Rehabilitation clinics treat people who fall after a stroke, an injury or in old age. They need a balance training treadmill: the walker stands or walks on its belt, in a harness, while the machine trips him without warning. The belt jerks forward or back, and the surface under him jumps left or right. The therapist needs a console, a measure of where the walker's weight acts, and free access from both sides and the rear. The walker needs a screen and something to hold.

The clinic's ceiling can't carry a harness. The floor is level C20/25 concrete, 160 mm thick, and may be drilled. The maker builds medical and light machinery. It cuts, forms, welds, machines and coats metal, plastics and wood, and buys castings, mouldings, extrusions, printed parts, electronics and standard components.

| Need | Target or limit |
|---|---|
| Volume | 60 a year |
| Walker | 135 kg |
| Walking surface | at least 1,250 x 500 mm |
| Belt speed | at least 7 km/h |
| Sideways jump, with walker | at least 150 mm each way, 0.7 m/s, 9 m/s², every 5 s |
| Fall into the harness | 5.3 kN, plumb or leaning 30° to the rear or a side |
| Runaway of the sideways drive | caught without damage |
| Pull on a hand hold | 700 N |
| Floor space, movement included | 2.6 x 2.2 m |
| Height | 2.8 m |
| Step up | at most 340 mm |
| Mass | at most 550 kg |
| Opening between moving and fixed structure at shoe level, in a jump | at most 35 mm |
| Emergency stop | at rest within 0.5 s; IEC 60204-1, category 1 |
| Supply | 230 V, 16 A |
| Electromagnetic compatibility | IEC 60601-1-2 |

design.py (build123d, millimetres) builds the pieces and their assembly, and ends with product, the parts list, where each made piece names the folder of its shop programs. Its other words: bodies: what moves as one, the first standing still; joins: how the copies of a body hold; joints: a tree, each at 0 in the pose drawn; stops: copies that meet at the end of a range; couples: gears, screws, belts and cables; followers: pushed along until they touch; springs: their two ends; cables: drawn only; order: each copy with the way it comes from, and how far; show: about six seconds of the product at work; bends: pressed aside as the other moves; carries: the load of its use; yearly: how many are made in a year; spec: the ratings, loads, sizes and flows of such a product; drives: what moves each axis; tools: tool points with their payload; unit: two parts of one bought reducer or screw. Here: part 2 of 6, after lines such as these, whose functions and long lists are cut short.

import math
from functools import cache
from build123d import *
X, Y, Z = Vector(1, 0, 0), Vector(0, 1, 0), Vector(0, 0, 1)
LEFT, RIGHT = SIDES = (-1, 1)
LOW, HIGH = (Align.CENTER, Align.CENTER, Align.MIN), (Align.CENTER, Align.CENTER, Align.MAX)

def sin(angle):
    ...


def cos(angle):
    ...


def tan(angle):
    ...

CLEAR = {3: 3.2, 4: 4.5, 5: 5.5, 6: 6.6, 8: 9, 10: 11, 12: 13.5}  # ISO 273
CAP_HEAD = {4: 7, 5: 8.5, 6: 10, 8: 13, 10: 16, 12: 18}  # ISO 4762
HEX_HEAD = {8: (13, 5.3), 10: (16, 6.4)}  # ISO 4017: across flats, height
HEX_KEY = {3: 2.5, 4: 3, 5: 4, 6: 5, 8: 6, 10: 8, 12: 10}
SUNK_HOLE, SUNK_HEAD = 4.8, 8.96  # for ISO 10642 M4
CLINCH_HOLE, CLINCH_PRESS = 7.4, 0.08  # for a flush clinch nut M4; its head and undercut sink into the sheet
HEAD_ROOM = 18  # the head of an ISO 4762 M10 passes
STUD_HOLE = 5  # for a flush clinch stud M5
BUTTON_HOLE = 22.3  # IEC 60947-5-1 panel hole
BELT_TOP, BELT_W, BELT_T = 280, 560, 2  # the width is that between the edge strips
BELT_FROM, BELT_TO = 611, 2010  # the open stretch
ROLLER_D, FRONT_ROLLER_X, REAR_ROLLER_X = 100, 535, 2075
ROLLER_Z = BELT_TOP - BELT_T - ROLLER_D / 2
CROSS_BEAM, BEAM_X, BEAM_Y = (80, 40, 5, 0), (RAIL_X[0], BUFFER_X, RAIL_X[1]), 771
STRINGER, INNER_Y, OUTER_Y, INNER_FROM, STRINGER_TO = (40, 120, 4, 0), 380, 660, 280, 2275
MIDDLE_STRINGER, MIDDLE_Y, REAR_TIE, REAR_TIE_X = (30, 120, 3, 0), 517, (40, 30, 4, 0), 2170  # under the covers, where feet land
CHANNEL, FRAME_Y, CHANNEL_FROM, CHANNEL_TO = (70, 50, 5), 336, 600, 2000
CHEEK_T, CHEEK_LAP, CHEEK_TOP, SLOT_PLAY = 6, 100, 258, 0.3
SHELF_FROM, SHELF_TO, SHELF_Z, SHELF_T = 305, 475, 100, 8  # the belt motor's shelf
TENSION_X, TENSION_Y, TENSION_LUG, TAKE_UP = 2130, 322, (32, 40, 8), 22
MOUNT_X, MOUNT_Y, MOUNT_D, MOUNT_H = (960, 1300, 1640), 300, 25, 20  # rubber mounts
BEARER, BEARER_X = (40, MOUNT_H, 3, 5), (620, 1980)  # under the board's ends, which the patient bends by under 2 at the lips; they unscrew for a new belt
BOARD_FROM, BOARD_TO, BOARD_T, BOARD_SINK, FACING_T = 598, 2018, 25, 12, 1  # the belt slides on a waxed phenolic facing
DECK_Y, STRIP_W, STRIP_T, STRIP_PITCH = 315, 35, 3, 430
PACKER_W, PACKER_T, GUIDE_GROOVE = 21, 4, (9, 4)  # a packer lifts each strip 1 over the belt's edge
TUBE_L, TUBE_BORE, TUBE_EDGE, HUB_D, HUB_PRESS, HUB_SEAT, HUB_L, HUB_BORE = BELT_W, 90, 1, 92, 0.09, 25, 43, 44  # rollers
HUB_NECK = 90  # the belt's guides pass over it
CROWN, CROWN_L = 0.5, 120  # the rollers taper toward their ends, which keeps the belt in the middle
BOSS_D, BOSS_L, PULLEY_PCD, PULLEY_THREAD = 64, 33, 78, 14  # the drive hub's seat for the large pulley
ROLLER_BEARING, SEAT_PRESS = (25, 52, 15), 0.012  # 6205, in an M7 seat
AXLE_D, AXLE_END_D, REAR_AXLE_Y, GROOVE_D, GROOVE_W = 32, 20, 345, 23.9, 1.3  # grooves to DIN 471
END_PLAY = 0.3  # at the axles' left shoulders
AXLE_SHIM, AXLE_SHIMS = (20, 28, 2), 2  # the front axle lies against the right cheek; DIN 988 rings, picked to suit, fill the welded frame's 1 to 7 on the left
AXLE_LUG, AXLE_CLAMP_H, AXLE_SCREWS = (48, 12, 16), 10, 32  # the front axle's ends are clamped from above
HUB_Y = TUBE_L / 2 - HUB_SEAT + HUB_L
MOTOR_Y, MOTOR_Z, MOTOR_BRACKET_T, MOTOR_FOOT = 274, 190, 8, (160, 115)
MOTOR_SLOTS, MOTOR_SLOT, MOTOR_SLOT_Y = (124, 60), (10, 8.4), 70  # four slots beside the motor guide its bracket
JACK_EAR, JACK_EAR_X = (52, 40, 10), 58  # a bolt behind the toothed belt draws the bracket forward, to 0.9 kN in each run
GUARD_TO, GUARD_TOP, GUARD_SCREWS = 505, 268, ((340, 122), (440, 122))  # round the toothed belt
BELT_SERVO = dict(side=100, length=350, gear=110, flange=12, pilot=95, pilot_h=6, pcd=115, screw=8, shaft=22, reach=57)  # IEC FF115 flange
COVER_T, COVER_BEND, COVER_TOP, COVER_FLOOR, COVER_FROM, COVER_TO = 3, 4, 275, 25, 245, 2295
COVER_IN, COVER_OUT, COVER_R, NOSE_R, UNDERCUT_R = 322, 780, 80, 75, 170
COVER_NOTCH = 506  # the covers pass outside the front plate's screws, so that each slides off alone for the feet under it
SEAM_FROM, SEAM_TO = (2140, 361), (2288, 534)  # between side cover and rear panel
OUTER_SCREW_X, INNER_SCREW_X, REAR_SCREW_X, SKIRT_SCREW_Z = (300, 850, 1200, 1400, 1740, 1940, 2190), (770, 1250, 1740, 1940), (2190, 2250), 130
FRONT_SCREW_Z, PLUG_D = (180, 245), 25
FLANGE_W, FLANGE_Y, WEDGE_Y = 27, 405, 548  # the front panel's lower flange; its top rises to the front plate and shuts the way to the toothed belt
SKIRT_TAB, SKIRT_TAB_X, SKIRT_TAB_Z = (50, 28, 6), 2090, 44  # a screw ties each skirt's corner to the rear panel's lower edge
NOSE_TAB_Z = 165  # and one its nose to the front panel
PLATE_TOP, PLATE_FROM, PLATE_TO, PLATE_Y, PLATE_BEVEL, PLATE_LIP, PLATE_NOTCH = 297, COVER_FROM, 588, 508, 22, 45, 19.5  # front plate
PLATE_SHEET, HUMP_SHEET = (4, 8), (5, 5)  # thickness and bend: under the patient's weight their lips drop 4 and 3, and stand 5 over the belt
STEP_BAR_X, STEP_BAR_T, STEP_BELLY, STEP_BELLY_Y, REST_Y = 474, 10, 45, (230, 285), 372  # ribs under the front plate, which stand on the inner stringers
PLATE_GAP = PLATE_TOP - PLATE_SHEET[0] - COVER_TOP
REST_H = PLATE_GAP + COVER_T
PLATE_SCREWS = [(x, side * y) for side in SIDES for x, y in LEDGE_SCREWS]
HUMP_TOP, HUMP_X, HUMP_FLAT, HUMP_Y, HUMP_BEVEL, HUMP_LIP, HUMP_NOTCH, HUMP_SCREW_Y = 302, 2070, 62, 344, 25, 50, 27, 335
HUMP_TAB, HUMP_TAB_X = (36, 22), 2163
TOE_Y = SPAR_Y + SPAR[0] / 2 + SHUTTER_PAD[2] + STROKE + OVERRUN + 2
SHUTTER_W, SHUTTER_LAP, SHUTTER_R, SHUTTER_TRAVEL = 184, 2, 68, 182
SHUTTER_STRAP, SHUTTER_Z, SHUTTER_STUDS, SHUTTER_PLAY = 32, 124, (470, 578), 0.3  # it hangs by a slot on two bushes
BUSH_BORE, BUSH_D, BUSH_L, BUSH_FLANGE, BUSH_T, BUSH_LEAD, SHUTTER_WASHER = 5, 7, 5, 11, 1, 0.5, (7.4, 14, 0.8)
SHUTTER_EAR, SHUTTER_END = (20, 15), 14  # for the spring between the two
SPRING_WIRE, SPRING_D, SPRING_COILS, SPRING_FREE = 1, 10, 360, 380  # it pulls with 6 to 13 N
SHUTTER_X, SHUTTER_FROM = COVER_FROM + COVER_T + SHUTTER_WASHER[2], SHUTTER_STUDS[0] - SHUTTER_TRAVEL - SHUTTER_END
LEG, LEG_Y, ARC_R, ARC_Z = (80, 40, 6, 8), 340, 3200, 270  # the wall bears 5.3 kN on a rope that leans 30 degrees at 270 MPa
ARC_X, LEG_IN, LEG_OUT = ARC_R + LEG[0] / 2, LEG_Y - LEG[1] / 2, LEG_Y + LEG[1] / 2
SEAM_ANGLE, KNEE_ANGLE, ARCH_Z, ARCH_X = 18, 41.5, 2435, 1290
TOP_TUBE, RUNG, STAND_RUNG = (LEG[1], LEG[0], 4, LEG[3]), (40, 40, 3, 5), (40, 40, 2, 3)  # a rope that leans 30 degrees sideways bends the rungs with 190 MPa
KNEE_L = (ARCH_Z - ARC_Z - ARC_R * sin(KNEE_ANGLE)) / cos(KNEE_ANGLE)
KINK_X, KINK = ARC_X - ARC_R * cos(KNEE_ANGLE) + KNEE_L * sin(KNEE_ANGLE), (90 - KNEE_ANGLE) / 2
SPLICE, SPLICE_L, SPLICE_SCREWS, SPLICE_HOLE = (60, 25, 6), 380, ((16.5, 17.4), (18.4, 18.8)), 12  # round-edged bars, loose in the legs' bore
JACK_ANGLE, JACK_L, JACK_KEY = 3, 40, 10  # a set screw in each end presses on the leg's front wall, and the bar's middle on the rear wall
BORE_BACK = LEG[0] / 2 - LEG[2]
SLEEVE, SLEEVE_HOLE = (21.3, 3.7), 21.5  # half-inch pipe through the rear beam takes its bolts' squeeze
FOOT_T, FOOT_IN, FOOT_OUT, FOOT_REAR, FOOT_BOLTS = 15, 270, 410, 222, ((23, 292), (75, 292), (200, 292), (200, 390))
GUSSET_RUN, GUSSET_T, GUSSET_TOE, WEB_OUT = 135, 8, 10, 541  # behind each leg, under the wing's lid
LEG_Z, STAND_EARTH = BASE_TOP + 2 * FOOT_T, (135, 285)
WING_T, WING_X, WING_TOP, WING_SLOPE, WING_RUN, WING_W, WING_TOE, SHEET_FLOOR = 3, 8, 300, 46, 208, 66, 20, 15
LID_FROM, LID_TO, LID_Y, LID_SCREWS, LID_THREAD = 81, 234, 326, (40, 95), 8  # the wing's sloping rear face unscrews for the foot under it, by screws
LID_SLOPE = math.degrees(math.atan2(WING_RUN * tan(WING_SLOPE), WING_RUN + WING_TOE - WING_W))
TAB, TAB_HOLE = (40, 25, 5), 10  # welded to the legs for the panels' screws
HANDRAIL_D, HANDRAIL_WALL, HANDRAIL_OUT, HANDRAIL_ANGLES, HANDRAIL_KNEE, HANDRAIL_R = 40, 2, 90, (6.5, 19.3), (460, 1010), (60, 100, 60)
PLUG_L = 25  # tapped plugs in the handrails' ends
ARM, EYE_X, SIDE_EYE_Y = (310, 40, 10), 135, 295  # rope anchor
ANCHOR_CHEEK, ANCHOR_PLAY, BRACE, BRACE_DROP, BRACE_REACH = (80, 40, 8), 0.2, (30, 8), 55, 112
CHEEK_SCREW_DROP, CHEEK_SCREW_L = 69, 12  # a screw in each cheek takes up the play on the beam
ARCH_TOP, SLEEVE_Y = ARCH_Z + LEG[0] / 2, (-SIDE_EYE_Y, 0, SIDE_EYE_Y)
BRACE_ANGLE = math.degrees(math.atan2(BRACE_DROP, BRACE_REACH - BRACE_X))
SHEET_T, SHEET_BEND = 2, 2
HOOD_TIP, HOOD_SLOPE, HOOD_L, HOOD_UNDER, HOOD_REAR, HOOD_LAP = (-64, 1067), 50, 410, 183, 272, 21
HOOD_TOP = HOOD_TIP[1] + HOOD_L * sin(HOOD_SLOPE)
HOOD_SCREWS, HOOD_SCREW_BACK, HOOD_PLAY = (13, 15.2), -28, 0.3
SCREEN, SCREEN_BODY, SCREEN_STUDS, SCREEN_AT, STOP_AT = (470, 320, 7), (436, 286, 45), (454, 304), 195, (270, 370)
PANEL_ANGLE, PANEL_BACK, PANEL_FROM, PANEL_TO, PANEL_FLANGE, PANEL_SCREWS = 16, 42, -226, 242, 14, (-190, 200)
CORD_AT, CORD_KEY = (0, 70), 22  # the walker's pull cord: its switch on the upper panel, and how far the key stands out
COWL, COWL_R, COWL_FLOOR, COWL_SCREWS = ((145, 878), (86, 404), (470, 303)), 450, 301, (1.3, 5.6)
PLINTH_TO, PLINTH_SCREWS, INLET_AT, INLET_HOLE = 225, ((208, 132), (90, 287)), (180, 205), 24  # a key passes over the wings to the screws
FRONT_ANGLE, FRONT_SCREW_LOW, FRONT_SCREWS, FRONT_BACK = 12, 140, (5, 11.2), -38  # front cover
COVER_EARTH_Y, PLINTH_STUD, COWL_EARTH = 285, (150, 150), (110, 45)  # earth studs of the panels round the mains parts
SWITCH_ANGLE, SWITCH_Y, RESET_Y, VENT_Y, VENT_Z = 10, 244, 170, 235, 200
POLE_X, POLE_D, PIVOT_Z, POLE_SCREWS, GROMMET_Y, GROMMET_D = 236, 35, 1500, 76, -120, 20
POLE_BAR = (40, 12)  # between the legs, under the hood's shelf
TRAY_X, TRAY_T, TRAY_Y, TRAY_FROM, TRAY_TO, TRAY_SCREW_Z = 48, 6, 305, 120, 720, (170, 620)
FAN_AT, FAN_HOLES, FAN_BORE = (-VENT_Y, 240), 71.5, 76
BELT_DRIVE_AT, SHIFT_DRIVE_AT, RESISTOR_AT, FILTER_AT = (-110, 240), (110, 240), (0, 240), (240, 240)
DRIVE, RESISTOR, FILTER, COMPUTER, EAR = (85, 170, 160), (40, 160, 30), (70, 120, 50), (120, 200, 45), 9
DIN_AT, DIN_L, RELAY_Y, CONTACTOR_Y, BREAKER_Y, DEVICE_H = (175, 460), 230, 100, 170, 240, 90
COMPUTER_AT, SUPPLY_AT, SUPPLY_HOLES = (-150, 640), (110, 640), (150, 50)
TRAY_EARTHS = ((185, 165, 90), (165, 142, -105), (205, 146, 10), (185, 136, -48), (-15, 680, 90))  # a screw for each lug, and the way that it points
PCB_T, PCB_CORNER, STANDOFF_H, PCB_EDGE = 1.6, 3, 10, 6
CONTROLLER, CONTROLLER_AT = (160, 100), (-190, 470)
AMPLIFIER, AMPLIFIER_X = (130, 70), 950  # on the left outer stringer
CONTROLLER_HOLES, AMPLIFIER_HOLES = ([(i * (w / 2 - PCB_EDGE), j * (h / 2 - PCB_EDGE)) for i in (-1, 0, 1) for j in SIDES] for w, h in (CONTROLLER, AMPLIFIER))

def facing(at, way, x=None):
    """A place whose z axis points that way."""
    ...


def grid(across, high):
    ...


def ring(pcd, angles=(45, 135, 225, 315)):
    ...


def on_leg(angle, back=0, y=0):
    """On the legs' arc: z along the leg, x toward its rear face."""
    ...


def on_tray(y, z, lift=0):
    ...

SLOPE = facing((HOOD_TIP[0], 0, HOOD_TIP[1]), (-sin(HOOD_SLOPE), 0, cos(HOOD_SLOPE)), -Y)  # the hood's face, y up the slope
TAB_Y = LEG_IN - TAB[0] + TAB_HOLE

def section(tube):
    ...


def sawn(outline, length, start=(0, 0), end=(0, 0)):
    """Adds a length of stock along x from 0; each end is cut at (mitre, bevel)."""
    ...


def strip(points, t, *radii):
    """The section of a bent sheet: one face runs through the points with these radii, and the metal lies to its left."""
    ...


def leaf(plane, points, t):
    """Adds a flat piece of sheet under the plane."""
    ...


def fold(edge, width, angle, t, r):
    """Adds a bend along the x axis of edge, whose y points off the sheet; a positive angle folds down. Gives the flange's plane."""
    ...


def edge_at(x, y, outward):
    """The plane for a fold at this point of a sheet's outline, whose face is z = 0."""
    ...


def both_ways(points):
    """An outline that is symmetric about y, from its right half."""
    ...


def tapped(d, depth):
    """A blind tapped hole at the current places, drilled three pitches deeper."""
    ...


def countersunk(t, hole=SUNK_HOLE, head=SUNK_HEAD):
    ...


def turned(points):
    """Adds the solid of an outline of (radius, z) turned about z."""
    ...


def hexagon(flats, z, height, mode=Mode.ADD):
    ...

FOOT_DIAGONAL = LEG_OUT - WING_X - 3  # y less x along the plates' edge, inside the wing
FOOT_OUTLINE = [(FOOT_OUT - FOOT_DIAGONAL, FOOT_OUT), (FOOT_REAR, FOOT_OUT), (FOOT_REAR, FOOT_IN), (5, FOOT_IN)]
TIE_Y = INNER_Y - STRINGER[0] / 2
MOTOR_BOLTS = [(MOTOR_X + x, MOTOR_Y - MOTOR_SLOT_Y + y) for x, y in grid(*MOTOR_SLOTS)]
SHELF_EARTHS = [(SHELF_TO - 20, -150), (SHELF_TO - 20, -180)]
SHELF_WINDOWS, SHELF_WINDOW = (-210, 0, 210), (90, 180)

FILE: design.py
@cache
def make_motor_shelf():
    with BuildPart() as shelf:
        with BuildSketch():
            Rectangle(SHELF_TO - SHELF_FROM, 2 * FRAME_Y, align=(Align.MIN, Align.CENTER))
            with Locations(*[(x - SHELF_FROM, y) for x, y in MOTOR_BOLTS]):
                Circle(8 / 2, mode=Mode.SUBTRACT)
            with Locations(*[(x - SHELF_FROM, y) for x, y in SHELF_EARTHS]):
                Circle(5 / 2, mode=Mode.SUBTRACT)
            with Locations(*[((SHELF_TO - SHELF_FROM) / 2, y) for y in SHELF_WINDOWS]):
                RectangleRounded(*SHELF_WINDOW, 15, mode=Mode.SUBTRACT)
        extrude(amount=SHELF_T)
    return shelf.part


@cache
def make_motor_bracket():
    """The motor's flange seats at y = 0, and the foot lies under the motor."""
    drop, (wide, foot), t = MOTOR_Z - SHELF_Z - SHELF_T, MOTOR_FOOT, MOTOR_BRACKET_T
    with BuildPart() as bracket:
        with BuildSketch(Plane.YZ):
            add(strip([(-foot, -drop), (t, -drop), (t, BELT_SERVO["side"] / 2 + t)], t, t + 10))
        extrude(amount=wide / 2, both=True)
        with Locations(facing((0, 0, 0), Y, X)):
            Hole(BELT_SERVO["pilot"] / 2 + 0.25, t + 1)
            with Locations(*ring(BELT_SERVO["pcd"])):
                Hole(BELT_SERVO["screw"] / 2, t + 1)
        with BuildSketch(Plane.XY.offset(-drop)):
            with Locations((0, -MOTOR_SLOT_Y)):
                with Locations(*grid(*MOTOR_SLOTS)):
                    SlotCenterToCenter(*MOTOR_SLOT)
        extrude(amount=t, mode=Mode.SUBTRACT)
    return bracket.part


@cache
def make_jack_ear():
    """About its tapped hole; the end toward -x is welded to the motor's bracket."""
    with BuildPart() as ear:
        with Locations((MOTOR_Y + MOTOR_BRACKET_T - TENSION_Y, 0)):
            Box(*JACK_EAR, align=(Align.MIN, Align.CENTER, Align.CENTER))
        Hole(10 / 2)
    return ear.part


GUARD_HOLES = [facing((x, FRAME_Y + CHEEK_T, z), Y) for x, z in GUARD_SCREWS]


@cache
def make_belt_guard():
    """Keeps a hand that reaches under the front panel off the toothed belt."""
    front, out = SHELF_FROM - HEX_HEAD[10][1] - 4, FRAME_Y + CHEEK_T
    with BuildPart() as guard:
        with BuildSketch(Plane.XY.offset(SHELF_Z)):
            add(strip([(front, MOTOR_Y), (front, out), (GUARD_TO, out)], SHEET_T, SHEET_BEND))
        extrude(amount=GUARD_TOP - SHELF_Z)
        with Locations(*GUARD_HOLES):
            Hole(CLEAR[5] / 2, SHEET_T + 1)
    return guard.part


@cache
def make_roller_tube():
    with BuildPart() as tube:
        r, half = (ROLLER_D - CROWN) / 2, TUBE_L / 2
        end = [(ROLLER_D / 2, half - CROWN_L), (r, half - TUBE_EDGE), (r - TUBE_EDGE, half), (0, half)]
        turned([*[(r, -z) for r, z in reversed(end)], *end])
        Hole(TUBE_BORE / 2)
        with Locations(*[facing((0, 0, s * TUBE_L / 2), s * Z) for s in SIDES]):
            CounterSinkHole(HUB_D / 2, HUB_D / 2 + 0.5, HUB_SEAT, counter_sink_angle=90)
    return tube.part


def hub_outline(boss):
    """(radius, z) outside, and inside, from the outer face at z = 0."""
    r, seat, width, length = (HUB_D + HUB_PRESS) / 2, (ROLLER_BEARING[1] - SEAT_PRESS) / 2, ROLLER_BEARING[2], HUB_L + boss
    nose = [(BOSS_D / 2 - 0.5, 0), (BOSS_D / 2, -0.5), (BOSS_D / 2, -boss)] if boss else []
    neck = [(HUB_NECK / 2 - 0.5, -boss), (HUB_NECK / 2, -boss - 0.5), (HUB_NECK / 2, HUB_SEAT + 1 - length)]
    return ([*nose, *neck, (r, HUB_SEAT - length), (r, 0.5 - length), (r - 0.5, -length)],
            [(seat + 0.5, 0), (seat, -0.5), (seat, -width), (HUB_BORE / 2, -width), (HUB_BORE / 2, -length)])


@cache
def make_roller_hub():
    outside, inside = hub_outline(0)
    with BuildPart() as hub:
        turned(outside + inside[::-1])
    return hub.part


@cache
def make_drive_hub():
    outside, inside = hub_outline(BOSS_L)
    with BuildPart() as hub:
        turned(outside + inside[::-1])
        with Locations(*[(x, y, -BOSS_L) for x, y in ring(PULLEY_PCD)]):
            tapped(6, PULLEY_THREAD)
    return hub.part


def axle_end(hub_y, end_y, step, play):
    """(radius, distance from the middle) from the end inward: a stub for the cheek as far as the step, if any, the bearing's seat, the shoulder."""
    r, shoulder = ROLLER_BEARING[0] / 2, hub_y - ROLLER_BEARING[2] - play
    tip = [(AXLE_END_D / 2 - 0.5, end_y), (AXLE_END_D / 2, end_y - 0.5), (AXLE_END_D / 2, step), (r - 0.5, step), (r, step - 0.5)] if step else [(r - 1, end_y), (r, end_y - 1)]
    return [*tip, (r, shoulder), (AXLE_D / 2, shoulder)]


FRONT_AXLE_Y = FRAME_Y + CHEEK_T + AXLE_LUG[1]
LEFT_STEP = FRAME_Y - END_PLAY - AXLE_SHIMS * AXLE_SHIM[2]
FRONT_AXLE_ENDS = {LEFT: (HUB_Y, FRONT_AXLE_Y, LEFT_STEP, END_PLAY), RIGHT: (HUB_Y + BOSS_L, FRONT_AXLE_Y, FRAME_Y, 0)}
REAR_AXLE_ENDS = {LEFT: (HUB_Y, REAR_AXLE_Y, None, END_PLAY), RIGHT: (HUB_Y, REAR_AXLE_Y, None, 0)}


def axle(ends):
    upper, lower = axle_end(*ends[RIGHT]), [(r, -z) for r, z in axle_end(*ends[LEFT])]
    turned([(0, upper[0][1]), *upper, *lower[::-1], (0, lower[0][1])])
    with BuildSketch(*[Plane.XY.offset(side * (ends[side][0] + GROOVE_W / 2)) for side in SIDES]) as grooves:
        Circle(AXLE_D / 2)
        Circle(GROOVE_D / 2, mode=Mode.SUBTRACT)
    extrude(grooves.sketch, amount=GROOVE_W / 2, both=True, mode=Mode.SUBTRACT)


@cache
def make_front_axle():
    with BuildPart() as shaft:
        axle(FRONT_AXLE_ENDS)
    return shaft.part


@cache
def make_axle_lug():
    with BuildPart() as lug:
        Box(*AXLE_LUG, align=HIGH)
        with GridLocations(AXLE_SCREWS, 0, 2, 1):
            Hole(6 / 2)
    return lug.part


@cache
def make_axle_clamp():
    with BuildPart() as clamp:
        Box(*AXLE_LUG[:2], AXLE_CLAMP_H, align=LOW)
        with GridLocations(AXLE_SCREWS, 0, 2, 1):
            Hole(CLEAR[6] / 2)
    return clamp.part


@cache
def make_rear_axle():
    with BuildPart() as shaft:
        axle(REAR_AXLE_ENDS)
        with Locations(*[facing((0, 0, s * TENSION_Y), X) for s in SIDES]):
            Hole(10 / 2)
    return shaft.part


MOUNTS, BEARER_SCREWS = ([(x, side * MOUNT_Y) for side in SIDES for x in places] for places in (MOUNT_X, BEARER_X))
STRIP_SCREW_X = [(BELT_FROM + BELT_TO) / 2 + k * STRIP_PITCH for k in (-1.5, -0.5, 0.5, 1.5)]
STRIP_SCREWS = [(x, side * (DECK_Y - PACKER_W / 2)) for side in SIDES for x in STRIP_SCREW_X]
STRIP_FROM, STRIP_TO, GROOVE_Y = BELT_FROM + 2, BELT_TO - 2, (BELT_W + GUIDE_GROOVE[0]) / 2
BOARD_PILOT, BOARD_WELL, STRIP_HOLE = (2.2, 15), 14, 3.4


@cache
def make_deck_board():
    with BuildPart() as board:
        Box(BOARD_TO - BOARD_FROM, 2 * DECK_Y, BOARD_T, align=(Align.MIN, Align.CENTER, Align.MAX))
        with Locations(*[(0, side * GROOVE_Y) for side in SIDES]):
            Box(BOARD_TO - BOARD_FROM, *GUIDE_GROOVE, align=(Align.MIN, Align.CENTER, Align.MAX), mode=Mode.SUBTRACT)
        with Locations(*[(x - BOARD_FROM, y) for x, y in MOUNTS + BEARER_SCREWS]):
            CounterBoreHole(CLEAR[6] / 2, BOARD_WELL / 2, BOARD_SINK)
        with Locations(*[(x - BOARD_FROM, y) for x, y in STRIP_SCREWS]):
            Hole(BOARD_PILOT[0] / 2, BOARD_PILOT[1])
    return board.part


@cache
def make_deck_facing():
    with BuildPart() as sheet:
        Box(BOARD_TO - BOARD_FROM, BELT_W, FACING_T, align=(Align.MIN, Align.CENTER, Align.MAX))
    return sheet.part


STRIP_HOLES = [(x - STRIP_FROM, 0) for x in STRIP_SCREW_X]


@cache
def make_strip_packer():
    with BuildPart() as packer:
        Box(STRIP_TO - STRIP_FROM, PACKER_W, PACKER_T, align=(Align.MIN, Align.CENTER, Align.MIN))
        with Locations(*STRIP_HOLES):
            Hole(STRIP_HOLE / 2)
    return packer.part


@cache
def make_edge_strip():
    """About its screws' line; turned end for end, it serves the other side."""
    with BuildPart() as edge:
        with Locations((0, PACKER_W / 2)):
            Box(STRIP_TO - STRIP_FROM, STRIP_W, STRIP_T, align=(Align.MIN, Align.MAX, Align.MAX))
        with Locations(*STRIP_HOLES):
            countersunk(STRIP_T, STRIP_HOLE, 6)
    return edge.part


# Platform covers: aluminium sheet, and steel over the rollers, drawn about the middle of the floor under the legs' front

COVER_SCREWS = [(x, OUTER_Y) for x in OUTER_SCREW_X] + [(x, INNER_Y) for x in INNER_SCREW_X]
HUMP_SCREWS = [(HUMP_X, side * HUMP_SCREW_Y) for side in SIDES]
NOSE_TAB_X = COVER_FROM + COVER_T + SKIRT_TAB[0] - (COVER_TO - UNDERCUT_R - SKIRT_TAB_X)
SKIRT_SCREWS = [(NOSE_TAB_X, NOSE_TAB_Z), *[(x, SKIRT_SCREW_Z) for x in BEAM_X], (SKIRT_TAB_X, SKIRT_TAB_Z)]


@cache
def make_right_cover():
    with BuildPart() as cover:
        with BuildSketch(Plane.YZ.offset(COVER_FROM)):
            add(strip([(COVER_OUT, COVER_FLOOR), (COVER_OUT, COVER_TOP), (COVER_IN, COVER_TOP)], COVER_T, COVER_R))
        extrude(amount=COVER_TO - COVER_FROM)
        with BuildSketch(Plane.XZ):  # the skirt's round corners
            for x, way, r in ((COVER_FROM, 1, NOSE_R), (COVER_TO, -1, UNDERCUT_R)):
                with Locations((x, COVER_FLOOR)):
                    Rectangle(2 * r, 2 * r)
                with Locations((x + way * r, COVER_FLOOR + r)):
                    Circle(r, mode=Mode.SUBTRACT)
        extrude(amount=-COVER_OUT, mode=Mode.SUBTRACT)
        with BuildSketch():
            for x, y in ((BELT_FROM, COVER_NOTCH), (COVER_FROM + COVER_T + 1, WEDGE_Y + 1)):  # under the front plate
                Rectangle(x, y, align=Align.MIN)
            Polygon((SEAM_FROM[0], 0), (COVER_TO, 0), (COVER_TO, SEAM_TO[1]), SEAM_TO, SEAM_FROM, align=None)
            with Locations((HUMP_X, HUMP_SCREW_Y)):
                Circle(CLINCH_HOLE / 2)
        extrude(amount=COVER_TOP, mode=Mode.SUBTRACT)
        with Locations(*[(x, y, COVER_TOP) for x, y in COVER_SCREWS], *[facing((x, COVER_OUT, z), Y) for x, z in SKIRT_SCREWS]):
            countersunk(COVER_T)
    return cover.part


@cache
def make_left_cover():
    with BuildPart() as cover:
        add(make_right_cover())
        mirror(about=Plane.XZ, mode=Mode.REPLACE)
    return cover.part


PANEL_Y = COVER_OUT - COVER_T - 0.5  # the end panels lie between the skirts


def follow_covers():
    """Rounds an end panel's upper corners to the side covers' inside."""
    with BuildSketch(Plane.YZ) as corners:
        with Locations(*[(side * COVER_OUT, COVER_TOP) for side in SIDES]):
            Rectangle(2 * COVER_R, 2 * COVER_R)
        with Locations(*[(side * (COVER_OUT - COVER_R), COVER_TOP - COVER_R) for side in SIDES]):
            Circle(PANEL_Y - COVER_OUT + COVER_R, mode=Mode.SUBTRACT)
    extrude(corners.sketch, amount=COVER_TO, mode=Mode.SUBTRACT)


@cache
def make_rear_panel():
    bend, front = COVER_BEND + COVER_T, SEAM_FROM[0] + 1
    with BuildPart() as panel:
        with BuildSketch(Plane.XZ):
            add(strip([(COVER_TO - UNDERCUT_R - 20, COVER_FLOOR), (COVER_TO, COVER_FLOOR), (COVER_TO, COVER_TOP), (front, COVER_TOP)], COVER_T, UNDERCUT_R, bend))
        extrude(amount=PANEL_Y, both=True)
        with BuildSketch(Plane.XY.offset(COVER_TOP)):
            Polygon((front, SEAM_FROM[1] - 1), (SEAM_TO[0], SEAM_TO[1] - 2), (COVER_TO, SEAM_TO[1] - 2), (COVER_TO, COVER_OUT), (front, COVER_OUT), align=None)
            mirror(about=Plane.XZ)
        extrude(amount=-bend - 2, mode=Mode.SUBTRACT)
        follow_covers()
        with Locations(*[facing((COVER_TO, side * TENSION_Y, ROLLER_Z), X) for side in SIDES]):  # a socket reaches the tension bolts
            Hole(PLUG_D / 2, COVER_T + 1)
        with Locations((HUMP_TAB_X, 0, COVER_TOP)):
            Hole(CLEAR[4] / 2, COVER_T + 1)
        with Locations(*[(x, side * INNER_Y, COVER_TOP) for side in SIDES for x in REAR_SCREW_X]):
            countersunk(COVER_T)
    return panel.part


@cache
def make_skirt_tab():
    """About its tapped hole; it stands on the rear panel's lower edge, or with its short end on the front panel."""
    with BuildPart() as tab:
        with Locations((COVER_TO - UNDERCUT_R - SKIRT_TAB_X, COVER_FLOOR + COVER_T - SKIRT_TAB_Z)):
            Box(*SKIRT_TAB, align=(Align.MAX, Align.MIN, Align.CENTER))
        Hole(4 / 2)
    return tab.part


NOSE_Z = COVER_FLOOR + NOSE_R
FRONT_PANEL_HOLES = [facing((COVER_FROM, side * y, z), -X) for side in SIDES for y in (MIDDLE_Y, OUTER_Y) for z in FRONT_SCREW_Z]
SHUTTER_HOLES = [facing((COVER_FROM, side * y, SHUTTER_Z), X) for side in SIDES for y in SHUTTER_STUDS]


@cache
def make_front_panel():
    edge, low, high = NOSE_Z + COVER_BEND + COVER_T, COVER_TOP - COVER_T - 0.5, PLATE_TOP - PLATE_SHEET[0] - 0.5
    outline = [(TOE_Y, edge), (TOE_Y, NOSE_Z), (PANEL_Y, NOSE_Z), (PANEL_Y, low), (WEDGE_Y, low), (WEDGE_Y, high - (WEDGE_Y - PLATE_Y) * tan(PLATE_BEVEL)), (PLATE_Y, high)]
    with BuildPart() as panel:
        leaf(Plane.YZ.offset(COVER_FROM + COVER_T), both_ways(outline), COVER_T)
        flange = fold(Plane((COVER_FROM, 0, edge), Y, -X), 2 * FLANGE_Y, 90, COVER_T, COVER_BEND)
        leaf(flange, both_ways([(FLANGE_Y, 0), (FLANGE_Y, FLANGE_W - COVER_BEND - COVER_T)]), COVER_T)
        for side in SIDES:
            fold(Plane((COVER_FROM, side * (TOE_Y + PANEL_Y) / 2, NOSE_Z), Y, -X), PANEL_Y - TOE_Y, 90, COVER_T, NOSE_R - COVER_T)
        follow_covers()
        with Locations(*FRONT_PANEL_HOLES):
            Hole(CLEAR[5] / 2, COVER_T + 1)
        with Locations(*SHUTTER_HOLES):
            Hole(STUD_HOLE / 2, COVER_T + 1)
    return panel.part


SPRING_X, SPRING_Z = SHUTTER_X + 2 * COVER_T + SHUTTER_EAR[1] - 6, SHUTTER_Z + SHUTTER_STRAP / 2 + 1.5 * COVER_T

@cache
def make_right_shutter():
    out, top, under, (ear_w, ear_l) = TOE_Y + SHUTTER_LAP, SHUTTER_Z + SHUTTER_STRAP / 2, SHUTTER_Z - SHUTTER_STRAP / 2, SHUTTER_EAR
    slot = SHUTTER_STUDS[1] - SHUTTER_STUDS[0] + SHUTTER_TRAVEL
    with BuildPart() as shutter:
        with BuildSketch(Plane.YZ.offset(SHUTTER_X)):
            Polygon((out, NOSE_Z), (out, top), (SHUTTER_FROM, top), (SHUTTER_FROM, under), (out - SHUTTER_W, under), (out - SHUTTER_W, NOSE_Z), align=None)
            with Locations((SHUTTER_STUDS[1] - slot / 2, SHUTTER_Z)):
                SlotOverall(slot + BUSH_D, BUSH_D + SHUTTER_PLAY, mode=Mode.SUBTRACT)
        extrude(amount=COVER_T)
        fold(Plane((SHUTTER_X, out - SHUTTER_W / 2, NOSE_Z), Y, -X), SHUTTER_W, 90, COVER_T, SHUTTER_R - COVER_T)
        ear = fold(Plane((SHUTTER_X, SHUTTER_FROM + ear_w / 2, top), -Y, -X), ear_w, 90, COVER_T, COVER_T)
        leaf(ear, both_ways([(ear_w / 2, 0), (ear_w / 2, ear_l)]), COVER_T)
        with Locations((SPRING_X, SHUTTER_FROM + 5, SPRING_Z)):  # for the spring's hook
            Hole(3 / 2, COVER_T)
    return shutter.part


@cache
def make_left_shutter():
    return mirrored(make_right_shutter())


@cache
def make_shutter_spring():
    with BuildPart() as spring:
        Cylinder(SPRING_D / 2, 2 * SHUTTER_FROM, align=LOW)
        Hole(SPRING_D / 2 - SPRING_WIRE)
    return spring.part


def hipped(edge, half, sheet, bevel, lip, notch=(), square=0):
    """Adds a sloping flange with mitred ends along an edge of a cover; square names an end that isn't mitred. Gives its plane."""
    t, bend = sheet
    flange = fold(edge, 2 * half - t, bevel, t, bend)
    ends = {way: [(way * (half - t / 2), 0), (way * (half - t / 2 if way == square else half + lip * cos(bevel) + bend * sin(bevel) - 1), lip)] for way in SIDES}
    leaf(flange, [*ends[1], *both_ways(notch), *ends[-1][::-1]], t)
    return flange


@cache
def make_front_plate():
    """From its front edge; the top is z = 0."""
    length, t = PLATE_TO - PLATE_FROM, PLATE_SHEET[0]
    with BuildPart() as plate:
        Box(length, 2 * PLATE_Y, t, align=(Align.MIN, Align.CENTER, Align.MAX))
        hipped(edge_at(length, 0, X), PLATE_Y, PLATE_SHEET, PLATE_BEVEL, PLATE_LIP, [(COVER_IN, PLATE_LIP), (COVER_IN, PLATE_NOTCH)])
        for side in SIDES:
            hipped(edge_at(length / 2, side * PLATE_Y, side * Y), length / 2, PLATE_SHEET, PLATE_BEVEL, PLATE_LIP, square=-side)
        with Locations(*[(x - PLATE_FROM, y) for x, y in PLATE_SCREWS]):
            countersunk(t)
    return plate.part


@cache
def make_step_bar():
    """On edge before the roller: deep across the belt, and shallow over the pulley."""
    end = INNER_Y + STRINGER[0] / 2
    with BuildPart() as bar:
        with BuildSketch():
            Polygon(*both_ways([(STEP_BELLY_Y[0], -STEP_BELLY), (STEP_BELLY_Y[1], -PLATE_GAP), (TIE_Y - 5, -PLATE_GAP), (TIE_Y, -REST_H), (end, -REST_H), (end, 0)]), align=None)
        extrude(amount=STEP_BAR_T / 2, both=True)
    return bar.part


REST_FROM = STEP_BAR_X + STEP_BAR_T / 2


@cache
def make_plate_rest():
    with BuildPart() as rest:
        Box(PLATE_TO - REST_FROM, STEP_BAR_T, REST_H, align=(Align.MIN, Align.CENTER, Align.CENTER))
    return rest.part


@cache
def make_hump():
    """Over the rear roller; the top is z = 0."""
    (tab_w, tab_l), (t, bend) = HUMP_TAB, HUMP_SHEET
    neck = (HUMP_TOP - COVER_TOP - t - (2 * bend + t) * (1 - cos(HUMP_BEVEL))) / sin(HUMP_BEVEL)  # down to where the tab lies on the rear panel
    relief = [(tab_w / 2 + t, HUMP_LIP), (tab_w / 2 + t, neck - t), (tab_w / 2, neck - t), (tab_w / 2, neck)]
    with BuildPart() as hump:
        Box(HUMP_FLAT, 2 * HUMP_Y, t, align=HIGH)
        hipped(edge_at(-HUMP_FLAT / 2, 0, -X), HUMP_Y, HUMP_SHEET, HUMP_BEVEL, HUMP_LIP, [(COVER_IN, HUMP_LIP), (COVER_IN, HUMP_NOTCH)])
        rear = hipped(edge_at(HUMP_FLAT / 2, 0, X), HUMP_Y, HUMP_SHEET, HUMP_BEVEL, HUMP_LIP, relief)
        for side in SIDES:
            hipped(edge_at(0, side * HUMP_Y, side * Y), HUMP_FLAT / 2, HUMP_SHEET, HUMP_BEVEL, HUMP_LIP)
        tab = fold(Plane(rear.location * Pos(0, neck)), tab_w, -HUMP_BEVEL, t, bend)
        leaf(tab, both_ways([(tab_w / 2, 0), (tab_w / 2, tab_l - 5), (tab_w / 2 - 5, tab_l)]), t)
        with Locations((HUMP_TAB_X - HUMP_X, 0, COVER_TOP + t - HUMP_TOP)):
            Hole(CLEAR[4] / 2, t + 1)
        with Locations(*[(0, y) for _, y in HUMP_SCREWS]):
            countersunk(t)
    return hump.part


# Stand and arch: welded steel. The legs are drawn about the floor under their front edge, for the right side

def on_inner_face(angle, back=0, side=RIGHT, y=0):
    return on_leg(angle, back, y) * facing((0, -side * LEG[1] / 2, 0), -side * Y)


def arc_of(outline, start, end):
    """Adds a length of the legs' arc."""
    revolve(on_leg(start) * outline, Axis((ARC_X, 0, ARC_Z), Y), end - start)


def leg_holes(splice, jack, handrail):
    """The handrail's screw passes the inner wall, and clamps the outer one. A key passes the rear wall to the splice's set screw."""
    with Locations(*[on_inner_face(a) for a in splice]):
        Hole(SPLICE_HOLE / 2, LEG[2] + 1)
    with Locations(on_leg(jack, LEG[0] / 2) * facing((0, 0, 0), X)):
        Hole(JACK_KEY / 2, LEG[2] + 1)
    with Locations(on_inner_face(handrail, side=LEFT)):
        Hole(CLEAR[10] / 2, LEG[2] + 1)
    with Locations(on_inner_face(handrail)):
        Hole(HEAD_ROOM / 2, LEG[2] + 1)


def mirrored(piece):
    with BuildPart() as other:
        add(piece)
        mirror(about=Plane.XZ, mode=Mode.REPLACE)
    return other.part


@cache
def make_right_lower_leg():
    with BuildPart() as leg:
        extrude(on_leg(0) * section(LEG), amount=ARC_Z - LEG_Z, dir=-Z)
        arc_of(section(LEG), 0, SEAM_ANGLE)
        leg_holes(SPLICE_SCREWS[0], SEAM_ANGLE - JACK_ANGLE, HANDRAIL_ANGLES[0])
        with Locations(*[on_inner_face(a, HOOD_SCREW_BACK) for a in HOOD_SCREWS]):
            Hole(4 / 2, LEG[2] + 1)
    return leg.part


@cache
def make_left_lower_leg():
    return mirrored(make_right_lower_leg())


@cache
def make_right_upper_leg():
    with BuildPart() as leg:
        arc_of(section(LEG), SEAM_ANGLE, KNEE_ANGLE)
        leg_holes(SPLICE_SCREWS[1], SEAM_ANGLE + JACK_ANGLE, HANDRAIL_ANGLES[1])
    return leg.part


@cache
def make_left_upper_leg():
    return mirrored(make_right_upper_leg())


def on_splice(angle, back=0):
    """On the legs' arc, seen from the seam."""
    return ARC_R - (ARC_R - back) * cos(angle - SEAM_ANGLE), (ARC_R - back) * sin(angle - SEAM_ANGLE)


SPLICE_BACK = BORE_BACK - SPLICE[0] / 2  # of the bar's middle, from the legs' centre line
JACKS = [facing(on_splice(SEAM_ANGLE + s * JACK_ANGLE, JACK_L - BORE_BACK), (cos(JACK_ANGLE), -s * sin(JACK_ANGLE), 0), Z) for s in SIDES]


@cache
def make_splice_bar():
    """About the seam, with y up the leg."""
    with BuildPart() as bar:
        with BuildSketch(Plane.XZ):
            with Locations((SPLICE_BACK, 0)):
                RectangleRounded(*SPLICE)
        extrude(amount=SPLICE_L / 2, both=True)
        with Locations(*[on_splice(a) for pair in SPLICE_SCREWS for a in pair]):
            Hole(10 / 2)
        with Locations(on_splice(HANDRAIL_ANGLES[1])):
            Hole(HEAD_ROOM / 2)
        with Locations(*JACKS):
            Hole(16 / 2)
    return bar.part


@cache
def make_knee():
    with BuildPart() as tube:  # a straight stub carries the mitre, which the rolled leg can't be sawn to
        sawn(section(TOP_TUBE), KNEE_L, end=(0, KINK))
    return tube.part


@cache
def make_right_top_beam():
    with BuildPart() as tube:
        sawn(section(TOP_TUBE), ARCH_X - KINK_X, (0, -KINK), (45, 0))
    return tube.part


@cache
def make_left_top_beam():
    return mirrored(make_right_top_beam())


@cache
def make_rear_beam():
    with BuildPart() as tube:
        sawn(section(TOP_TUBE), 2 * LEG_Y, (45, 0), (-45, 0))
        with Locations(*[(LEG_Y + y, 0) for y in SLEEVE_Y]):
            Hole(SLEEVE_HOLE / 2)
    return tube.part


@cache
def make_sleeve():
    d, wall = SLEEVE
    with BuildPart() as sleeve:
        Cylinder(d / 2, LEG[0])
        Hole(d / 2 - wall)
    return sleeve.part


@cache
def make_pole_bar():
    with BuildPart() as bar:
        Box(2 * LEG_IN, *POLE_BAR)
        with GridLocations(POLE_SCREWS, 0, 2, 1):
            Hole(5 / 2)
        with Locations((GROMMET_Y, 0)):
            Hole(GROMMET_D / 2 + 1)
    return bar.part


@cache
def make_rung():
    with BuildPart() as tube:
        sawn(section(RUNG), 2 * LEG_IN)
    return tube.part


@cache
def make_stand_rung():
    with BuildPart() as tube:
        sawn(section(STAND_RUNG), 2 * LEG_IN)
    return tube.part


@cache
def make_foot_plate():
    with BuildPart() as plate:
        with BuildSketch():
            Polygon(*FOOT_OUTLINE, (5, LEG_IN), (0, LEG_IN), (0, LEG_OUT), (LEG_OUT - FOOT_DIAGONAL, LEG_OUT), align=None)
            with Locations(*FOOT_BOLTS):
                Circle(CLEAR[12] / 2, mode=Mode.SUBTRACT)
            with Locations(STAND_EARTH):
                Circle(5 / 2, mode=Mode.SUBTRACT)
        extrude(amount=FOOT_T / 2, both=True)
    return plate.part


LID = Location((WING_X + WING_W, 0, WING_TOP), (0, LID_SLOPE, 0))  # the lids' underside, x down the slope
GUSSET_HOLES = [facing((WING_X + WING_W - LEG[0] + s * cos(LID_SLOPE), WING_TOP - LEG_Z - s * sin(LID_SLOPE), 0), (sin(LID_SLOPE), cos(LID_SLOPE), 0), Z) for s in LID_SCREWS]


@cache
def make_gusset():
    """From the corner between leg and foot plate. The wing's lid is screwed to its sloping edge."""
    rise, toe = (WING_TOP - LEG_Z - (LEG[0] + x - WING_X - WING_W) * tan(LID_SLOPE) for x in (GUSSET_TOE, GUSSET_RUN))
    with BuildPart() as gusset:
        with BuildSketch():
            Polygon((0, GUSSET_TOE), (GUSSET_TOE, 0), (GUSSET_RUN, 0), (GUSSET_RUN, toe), (GUSSET_TOE, rise), (0, rise), align=None)
        extrude(amount=GUSSET_T / 2, both=True)
        with Locations(*GUSSET_HOLES):
            tapped(4, LID_THREAD)
    return gusset.part


WING_Y = LEG_OUT + WING_T * sin(WING_SLOPE)  # where its top face starts, so that the sheet's lower edge meets the leg
WING_FALL = Vector(WING_RUN, WING_RUN, -WING_RUN * tan(WING_SLOPE))
WEB_RUN = Vector(WING_RUN + WING_TOE - WING_W, WING_RUN, 0)


@cache
def make_right_wing():
    """From its upper corner at the leg: a sloping top, and a face that runs out along the base's corner."""
    top = Plane((0, 0, 0), WING_FALL, (0, sin(WING_SLOPE), cos(WING_SLOPE)))
    angle = top.z_dir.get_angle(Y - X)
    setback, length, floor = 2 * WING_T * tan(angle / 2), WING_FALL.length, Z * (SHEET_FLOOR - WING_TOP)

    def flat(plane, *points):
        return [tuple(plane.to_local_coords(p))[:2] for p in points]

    with BuildPart() as wing:
        leaf(top, [(3, -setback), (length - 3, -setback), *flat(top, WING_FALL + X * WING_TOE, X * WING_W)], WING_T)
        face = fold(Plane(top.location * Pos(length / 2, -setback)), length - 6, angle, WING_T, WING_T)
        leaf(face, [(3 - length / 2, 0), (length / 2 - 3, 0), *flat(face, floor + Vector(WING_RUN, WING_RUN, 0), floor)], WING_T)
    return wing.part


@cache
def make_left_wing():
    return mirrored(make_right_wing())


@cache
def make_right_wing_lid():
    """Its outer edge lies on the wing's."""
    top, foot = ((x - WING_X - WING_W) / WEB_RUN.X for x in (LID_FROM, LID_TO))
    length = WEB_RUN.X / cos(LID_SLOPE)
    with BuildPart() as lid:
        with BuildSketch():
            Polygon((top * length, LID_Y), (foot * length, LID_Y), (foot * length, WING_Y + foot * WING_RUN), (top * length, WING_Y + top * WING_RUN), align=None)
        extrude(amount=COVER_T)
        with Locations(*[(s, LEG_Y, COVER_T) for s in LID_SCREWS]):
            countersunk(COVER_T)
    return lid.part


@cache
def make_left_wing_lid():
    return mirrored(make_right_wing_lid())


@cache
def make_wing_web():
    """Closes the wing at the rear; from the foot plate at the leg."""
    way = WEB_RUN.normalized()
    high = WING_TOP - LEG_Z - WING_T / cos(WING_SLOPE) - WING_T * way.X * tan(WING_SLOPE)
    length = (WEB_OUT - WING_Y) / way.Y
    with BuildPart() as web:
        with BuildSketch():
            Polygon((0, 0), (length, 0), (length, high - length * way.Y * tan(WING_SLOPE)), (0, high), align=None)
        extrude(amount=WING_T / 2, both=True)
    return web.part


@cache
def make_tab():
    """About its tapped hole; the end toward +x is welded."""
    with BuildPart() as tab:
        with Locations((TAB[0] / 2 - TAB_HOLE, 0)):
            Box(*TAB, align=HIGH)
        chamfer(tab.edges().filter_by(Axis.Z).group_by(Axis.X)[0], 3)
        Hole(5 / 2)
    return tab.part


@cache
def make_anchor_arm():
    with BuildPart() as arm:
        with BuildSketch():
            RectangleRounded(*ARM[:2], 8)
            with GridLocations(EYE_X, 0, 3, 1):
                Circle(CLEAR[12] / 2, mode=Mode.SUBTRACT)
        extrude(amount=ARM[2])
    return arm.part


@cache
def make_anchor_cheek():
    with BuildPart() as cheek:
        Box(*ANCHOR_CHEEK, align=(Align.MIN, Align.CENTER, Align.CENTER))
        fillet(cheek.edges().filter_by(Axis.Z).group_by(Axis.X)[-1], 4)
        with Locations((CHEEK_SCREW_DROP, 0)):
            Hole(8 / 2)
    return cheek.part


@cache
def make_anchor_brace():
    with BuildSketch() as outline:
        Rectangle(*BRACE)
    with BuildPart() as brace:
        sawn(outline.sketch, BRACE_DROP / sin(BRACE_ANGLE), (0, BRACE_ANGLE), (0, BRACE_ANGLE - 90))
    return brace.part


def handrail_path(side):
    """From the leg's outer face out, round the knee and back."""
    low, high = (on_leg(a).position for a in HANDRAIL_ANGLES)
    out = Y * side * HANDRAIL_OUT
    return [low, low + out, Vector(HANDRAIL_KNEE[0], 0, HANDRAIL_KNEE[1]) + out, high + out, high]


@cache
def make_right_handrail():
    path = handrail_path(RIGHT)
    with BuildPart() as rail:
        with BuildLine():
            FilletPolyline(*path, radius=HANDRAIL_R)
        with BuildSketch(Plane(path[0], z_dir=Y)):
            Circle(HANDRAIL_D / 2)
            Circle(HANDRAIL_D / 2 - HANDRAIL_WALL, mode=Mode.SUBTRACT)
        sweep()
    return rail.part


@cache
def make_left_handrail():
    return mirrored(make_right_handrail())


PLUG_OD = HANDRAIL_D - 2 * HANDRAIL_WALL - 0.4


@cache
def make_handrail_plug():
    with BuildPart() as plug:
        Cylinder(PLUG_OD / 2, PLUG_L, align=LOW)
        chamfer(plug.edges().filter_by(GeomType.CIRCLE), 0.5)
        Hole(10 / 2)
    return plug.part


# Console: sheet metal

SHEET_R = SHEET_BEND + SHEET_T
POLE_BOLTS = [(POLE_X, s * POLE_SCREWS / 2, HOOD_TOP) for s in SIDES]


@cache
def make_hood():
    """About the tip of its sloping face."""
    half, top = LEG_IN - HOOD_PLAY - SHEET_R, HOOD_L - SHEET_R * tan(HOOD_SLOPE / 2)
    middle, inside = (SHEET_R + top) / 2, SLOPE.inverse()
    with BuildPart() as hood:
        leaf(Plane.XY, both_ways([(half, SHEET_R), (half, top)]), SHEET_T)
        shelf = HOOD_REAR - HOOD_TIP[0] - HOOD_L * cos(HOOD_SLOPE) - HOOD_L + top
        for y, way, angle, wide, length in ((SHEET_R, -Y, 90, half + SHEET_BEND - 0.4, HOOD_UNDER - SHEET_R), (top, Y, HOOD_SLOPE, LEG_IN - 0.5, shelf)):
            flange = fold(edge_at(0, y, way), 2 * half - 3, angle, SHEET_T, SHEET_BEND)
            leaf(flange, both_ways([(half - 1.5, 0), (wide, 4), (wide, length)]), SHEET_T)
        for side in SIDES:
            cheek = fold(edge_at(side * half, middle, side * X), top - SHEET_R - 3, 90, SHEET_T, SHEET_BEND)
            outline = [(SHEET_R + 1.5, 0), (top - 1.5, 0), (top - 1.5, HOOD_LAP), (0, HOOD_UNDER + HOOD_LAP - 4), (0, 4)]
            leaf(cheek, [(side * (middle - y), depth) for y, depth in outline], SHEET_T)
        with Locations((0, SCREEN_AT)):
            Box(SCREEN_BODY[0] + 2, SCREEN_BODY[1] + 2, 2 * SHEET_T + 2, mode=Mode.SUBTRACT)
            with Locations(*grid(*SCREEN_STUDS)):
                Hole(CLEAR[4] / 2, SHEET_T + 1)
        with Locations(STOP_AT):
            Hole(BUTTON_HOLE / 2, SHEET_T + 1)
        with Locations(*[inside * on_inner_face(a, HOOD_SCREW_BACK, side, side * LEG_Y) for a in HOOD_SCREWS for side in SIDES]):
            Hole(CLEAR[4] / 2, SHEET_T + 1)
        with Locations(*[inside * Pos(at) for at in POLE_BOLTS]):
            Hole(CLEAR[6] / 2, SHEET_T + 1)
        with Locations(inside * Pos(POLE_X, GROMMET_Y, HOOD_TOP)):
            Hole(GROMMET_D / 2, SHEET_T + 1)
    return hood.part


@cache
def make_upper_panel():
    with BuildPart() as panel:
        with BuildSketch(Plane.YZ):
            add(strip([(PANEL_TO, -PANEL_FLANGE), (PANEL_TO, 0), (PANEL_FROM, 0), (PANEL_FROM, -PANEL_FLANGE)], SHEET_T, SHEET_R, SHEET_R))
        extrude(amount=LEG_IN - 1, both=True)
        with Locations(CORD_AT):
            Hole(BUTTON_HOLE / 2, SHEET_T + 1)
        with Locations(*[(side * TAB_Y, y) for side in SIDES for y in PANEL_SCREWS]):
            Hole(CLEAR[5] / 2, SHEET_T + 1)
    return panel.part


COWL_DOWN = Vector(COWL[1][0] - COWL[0][0], 0, COWL[1][1] - COWL[0][1]).normalized()
COWL_STUD = facing(Vector(COWL[0][0], COWL_EARTH[0], COWL[0][1]) + COWL_DOWN * COWL_EARTH[1], COWL_DOWN.cross(Y), COWL_DOWN)


@cache
def make_cowl_skin():
    with BuildPart() as skin:
        with BuildSketch(Plane.XZ):
            add(strip(COWL[::-1], SHEET_T, COWL_R))
        extrude(amount=LEG_IN, both=True)
        with Locations(COWL_STUD):
            Hole(STUD_HOLE / 2, SHEET_T + 1)
    return skin.part


COWL_HOLES = [on_leg(a, LEG[0] / 2 + TAB_HOLE) for a in COWL_SCREWS]


@cache
def make_cowl_cheek():
    r = ARC_R - LEG[0] / 2 - 1  # behind the leg
    top, foot = ((ARC_X - math.sqrt(r**2 - (z - ARC_Z) ** 2), z) for z in (COWL[0][1], COWL_FLOOR))
    with BuildPart() as cheek:
        with BuildSketch():
            with BuildLine():
                FilletPolyline(*COWL, radius=COWL_R)
                Polyline(COWL[2], (COWL[2][0], COWL_FLOOR), foot)
                RadiusArc(foot, top, r)
                Line(top, COWL[0])
            make_face()
            with Locations(*[(at.position.X, at.position.Z) for at in COWL_HOLES]):
                Circle(CLEAR[5] / 2, mode=Mode.SUBTRACT)
        extrude(amount=SHEET_T / 2, both=True)
    return cheek.part


PANEL_EARTHS = [facing((PLINTH_STUD[0], LEG_IN + SHEET_T, PLINTH_STUD[1]), Y, X), on_leg(SWITCH_ANGLE, FRONT_BACK, COVER_EARTH_Y) * facing((0, 0, 0), -X, -Z), COWL_STUD]


@cache
def make_plinth():
    front, out = LEG[0] + 1, LEG_IN + SHEET_T
    with BuildPart() as plinth:
        with BuildSketch(Plane.XY.offset(LEG_Z + 1)):
            add(strip([(front, -out), (PLINTH_TO, -out), (PLINTH_TO, out), (front, out)], SHEET_T, SHEET_R, SHEET_R))
        extrude(amount=COWL_FLOOR - LEG_Z - 3)
        with Locations(*[facing((x, side * out, z), Y) for side in SIDES for x, z in PLINTH_SCREWS]):
            Hole(CLEAR[5] / 2, SHEET_T + 1)
        with Locations(PANEL_EARTHS[0]):
            Hole(STUD_HOLE / 2, SHEET_T + 1)
        with Locations(facing((INLET_AT[0], out, INLET_AT[1]), Y)):
            Hole(INLET_HOLE / 2 + 0.15, SHEET_T + 1)
    return plinth.part


FRONT_TABS = [at * facing((0, side * TAB_Y, 0), -X, side * Y) for side in SIDES
              for at in (on_leg(0, FRONT_BACK + SHEET_T) * Pos(0, 0, FRONT_SCREW_LOW - ARC_Z), *[on_leg(a, FRONT_BACK + SHEET_T) for a in FRONT_SCREWS])]
SWITCH, RESET = (on_leg(SWITCH_ANGLE, FRONT_BACK, y) * facing((0, 0, 0), -X, -Y) for y in (SWITCH_Y, RESET_Y))


@cache
def make_front_cover():
    with BuildSketch() as edge:
        with Locations((FRONT_BACK + SHEET_T / 2, 0)):
            Rectangle(SHEET_T, 2 * LEG_IN - 2)
    with BuildPart() as cover:
        extrude(on_leg(0) * edge.sketch, amount=ARC_Z - SHEET_FLOOR, dir=-Z)
        arc_of(edge.sketch, 0, FRONT_ANGLE)
        with Locations(*FRONT_TABS):
            Hole(CLEAR[5] / 2, SHEET_T + 1)
        with Locations(PANEL_EARTHS[1]):
            Hole(STUD_HOLE / 2, SHEET_T + 1)
        with Locations(SWITCH, RESET):
            Hole(BUTTON_HOLE / 2, SHEET_T + 1)
        with BuildSketch(Plane.YZ):  # the fan blows out on the left; air comes in on the right and under the plinth
            with Locations(*[(side * VENT_Y, VENT_Z) for side in SIDES]):
                with GridLocations(0, 12, 1, 10):
                    SlotOverall(70, 5)
        extrude(amount=10, mode=Mode.SUBTRACT)
    return cover.part


def ears(at, size, turn=0):
    """The two screws of a unit on the tray."""
    return [on_tray(*at) * Rot(0, 0, turn) * Pos(0, s * (size[1] / 2 + EAR)) for s in SIDES]


UNIT_EARS = [*ears(BELT_DRIVE_AT, DRIVE), *ears(SHIFT_DRIVE_AT, DRIVE), *ears(RESISTOR_AT, RESISTOR), *ears(FILTER_AT, FILTER), *ears(COMPUTER_AT, COMPUTER, 90)]
DIN_HOLES = [on_tray(*DIN_AT) * Pos(s * (DIN_L / 2 - 10), 0) for s in SIDES]


@cache
def make_tray():
    """x across, y up from the floor."""
    inside = on_tray(0, 0).inverse()
    with BuildPart() as tray:
        with BuildSketch():
            with Locations((0, (TRAY_FROM + TRAY_TO) / 2)):
                RectangleRounded(2 * TRAY_Y, TRAY_TO - TRAY_FROM, 6)
            with Locations(*[(side * TAB_Y, z) for side in SIDES for z in TRAY_SCREW_Z]):
                Circle(CLEAR[5] / 2, mode=Mode.SUBTRACT)
            with Locations(FAN_AT):
                Circle(FAN_BORE / 2, mode=Mode.SUBTRACT)
                with Locations(*grid(FAN_HOLES, FAN_HOLES)):
                    Circle(4 / 2, mode=Mode.SUBTRACT)
            with Locations(*[inside * at for at in UNIT_EARS + DIN_HOLES]):
                Circle(4 / 2, mode=Mode.SUBTRACT)
            with Locations(SUPPLY_AT):
                with Locations(*grid(*SUPPLY_HOLES)):
                    Circle(CLEAR[4] / 2, mode=Mode.SUBTRACT)
            with Locations(CONTROLLER_AT):
                with Locations(*CONTROLLER_HOLES):
                    Circle(3 / 2, mode=Mode.SUBTRACT)
            with Locations(*[(y, z) for y, z, _ in TRAY_EARTHS]):
                Circle(5 / 2, mode=Mode.SUBTRACT)
        extrude(amount=-TRAY_T)
    return tray.part


def circuit_board(size, holes):
    with BuildPart() as board:
        with BuildSketch():
            RectangleRounded(*size, PCB_CORNER)
            with Locations(*holes):
                Circle(CLEAR[3] / 2, mode=Mode.SUBTRACT)
        extrude(amount=PCB_T)
    return board.part


@cache
def make_controller_board():
    return circuit_board(CONTROLLER, CONTROLLER_HOLES)


@cache
def make_amplifier_board():
    return circuit_board(AMPLIFIER, AMPLIFIER_HOLES)


# Bought: fasteners

def shank(d, length):
    """(radius, z) of a screw's shank, from the axis at its tip."""
    tip = min(0.12 * d, 0.6)
    return [(0, -length), (d / 2 - tip, -length), (d / 2, tip - length)]


@cache
def make_cap_screw(d, length):
    r = CAP_HEAD[d] / 2
    with BuildPart() as screw:
        turned([*shank(d, length), (d / 2, 0), (r, 0), (r, 0.9 * d), (r - 0.09 * d, d), (0, d)])
        hexagon(HEX_KEY[d], d, -0.55 * d, Mode.SUBTRACT)
    return screw.part


@cache
def make_button_screw(d, length):
    r, high = 0.95 * d, 0.55 * d
    with BuildPart() as screw:
        with BuildSketch(Plane.XZ):
            with BuildLine():
                Polyline((0.4 * r, high), (0, high), *shank(d, length), (d / 2, 0), (r, 0), (r, 0.15 * high))
                ThreePointArc((r, 0.15 * high), (0.75 * r, 0.68 * high), (0.4 * r, high))
            make_face()
        revolve(axis=Axis.Z)
        hexagon(0.6 * d, high, -0.6 * high, Mode.SUBTRACT)
    return screw.part


@cache
def make_countersunk_screw(length):
    with BuildPart() as screw:
        turned([*shank(4, length), (2, 2 - SUNK_HEAD / 2), (SUNK_HEAD / 2, 0), (0, 0)])
        hexagon(2.5, 0, -1.8, Mode.SUBTRACT)
    return screw.part


@cache
def make_wood_screw():
    with BuildPart() as screw:
        turned([(0, -20), (0.1, -20), (1.5, -16.4), (1.5, -1.5), (3, 0), (0, 0)])
        Box(3.2, 0.7, 2.6, mode=Mode.SUBTRACT)
        Box(0.7, 3.2, 2.6, mode=Mode.SUBTRACT)
    return screw.part


@cache
def make_hex_bolt(d, length):
    flats, high = HEX_HEAD[d]
    with BuildPart() as bolt:
        turned([*shank(d, length), (d / 2, 0), (0, 0)])
        hexagon(flats, 0, high)
    return bolt.part


@cache
def make_set_screw(d, length):
    with BuildPart() as screw:
        turned([*shank(d, length), (d / 2, 0), (0, 0)])
        hexagon(d / 2, 0, -0.39 * length, Mode.SUBTRACT)
    return screw.part
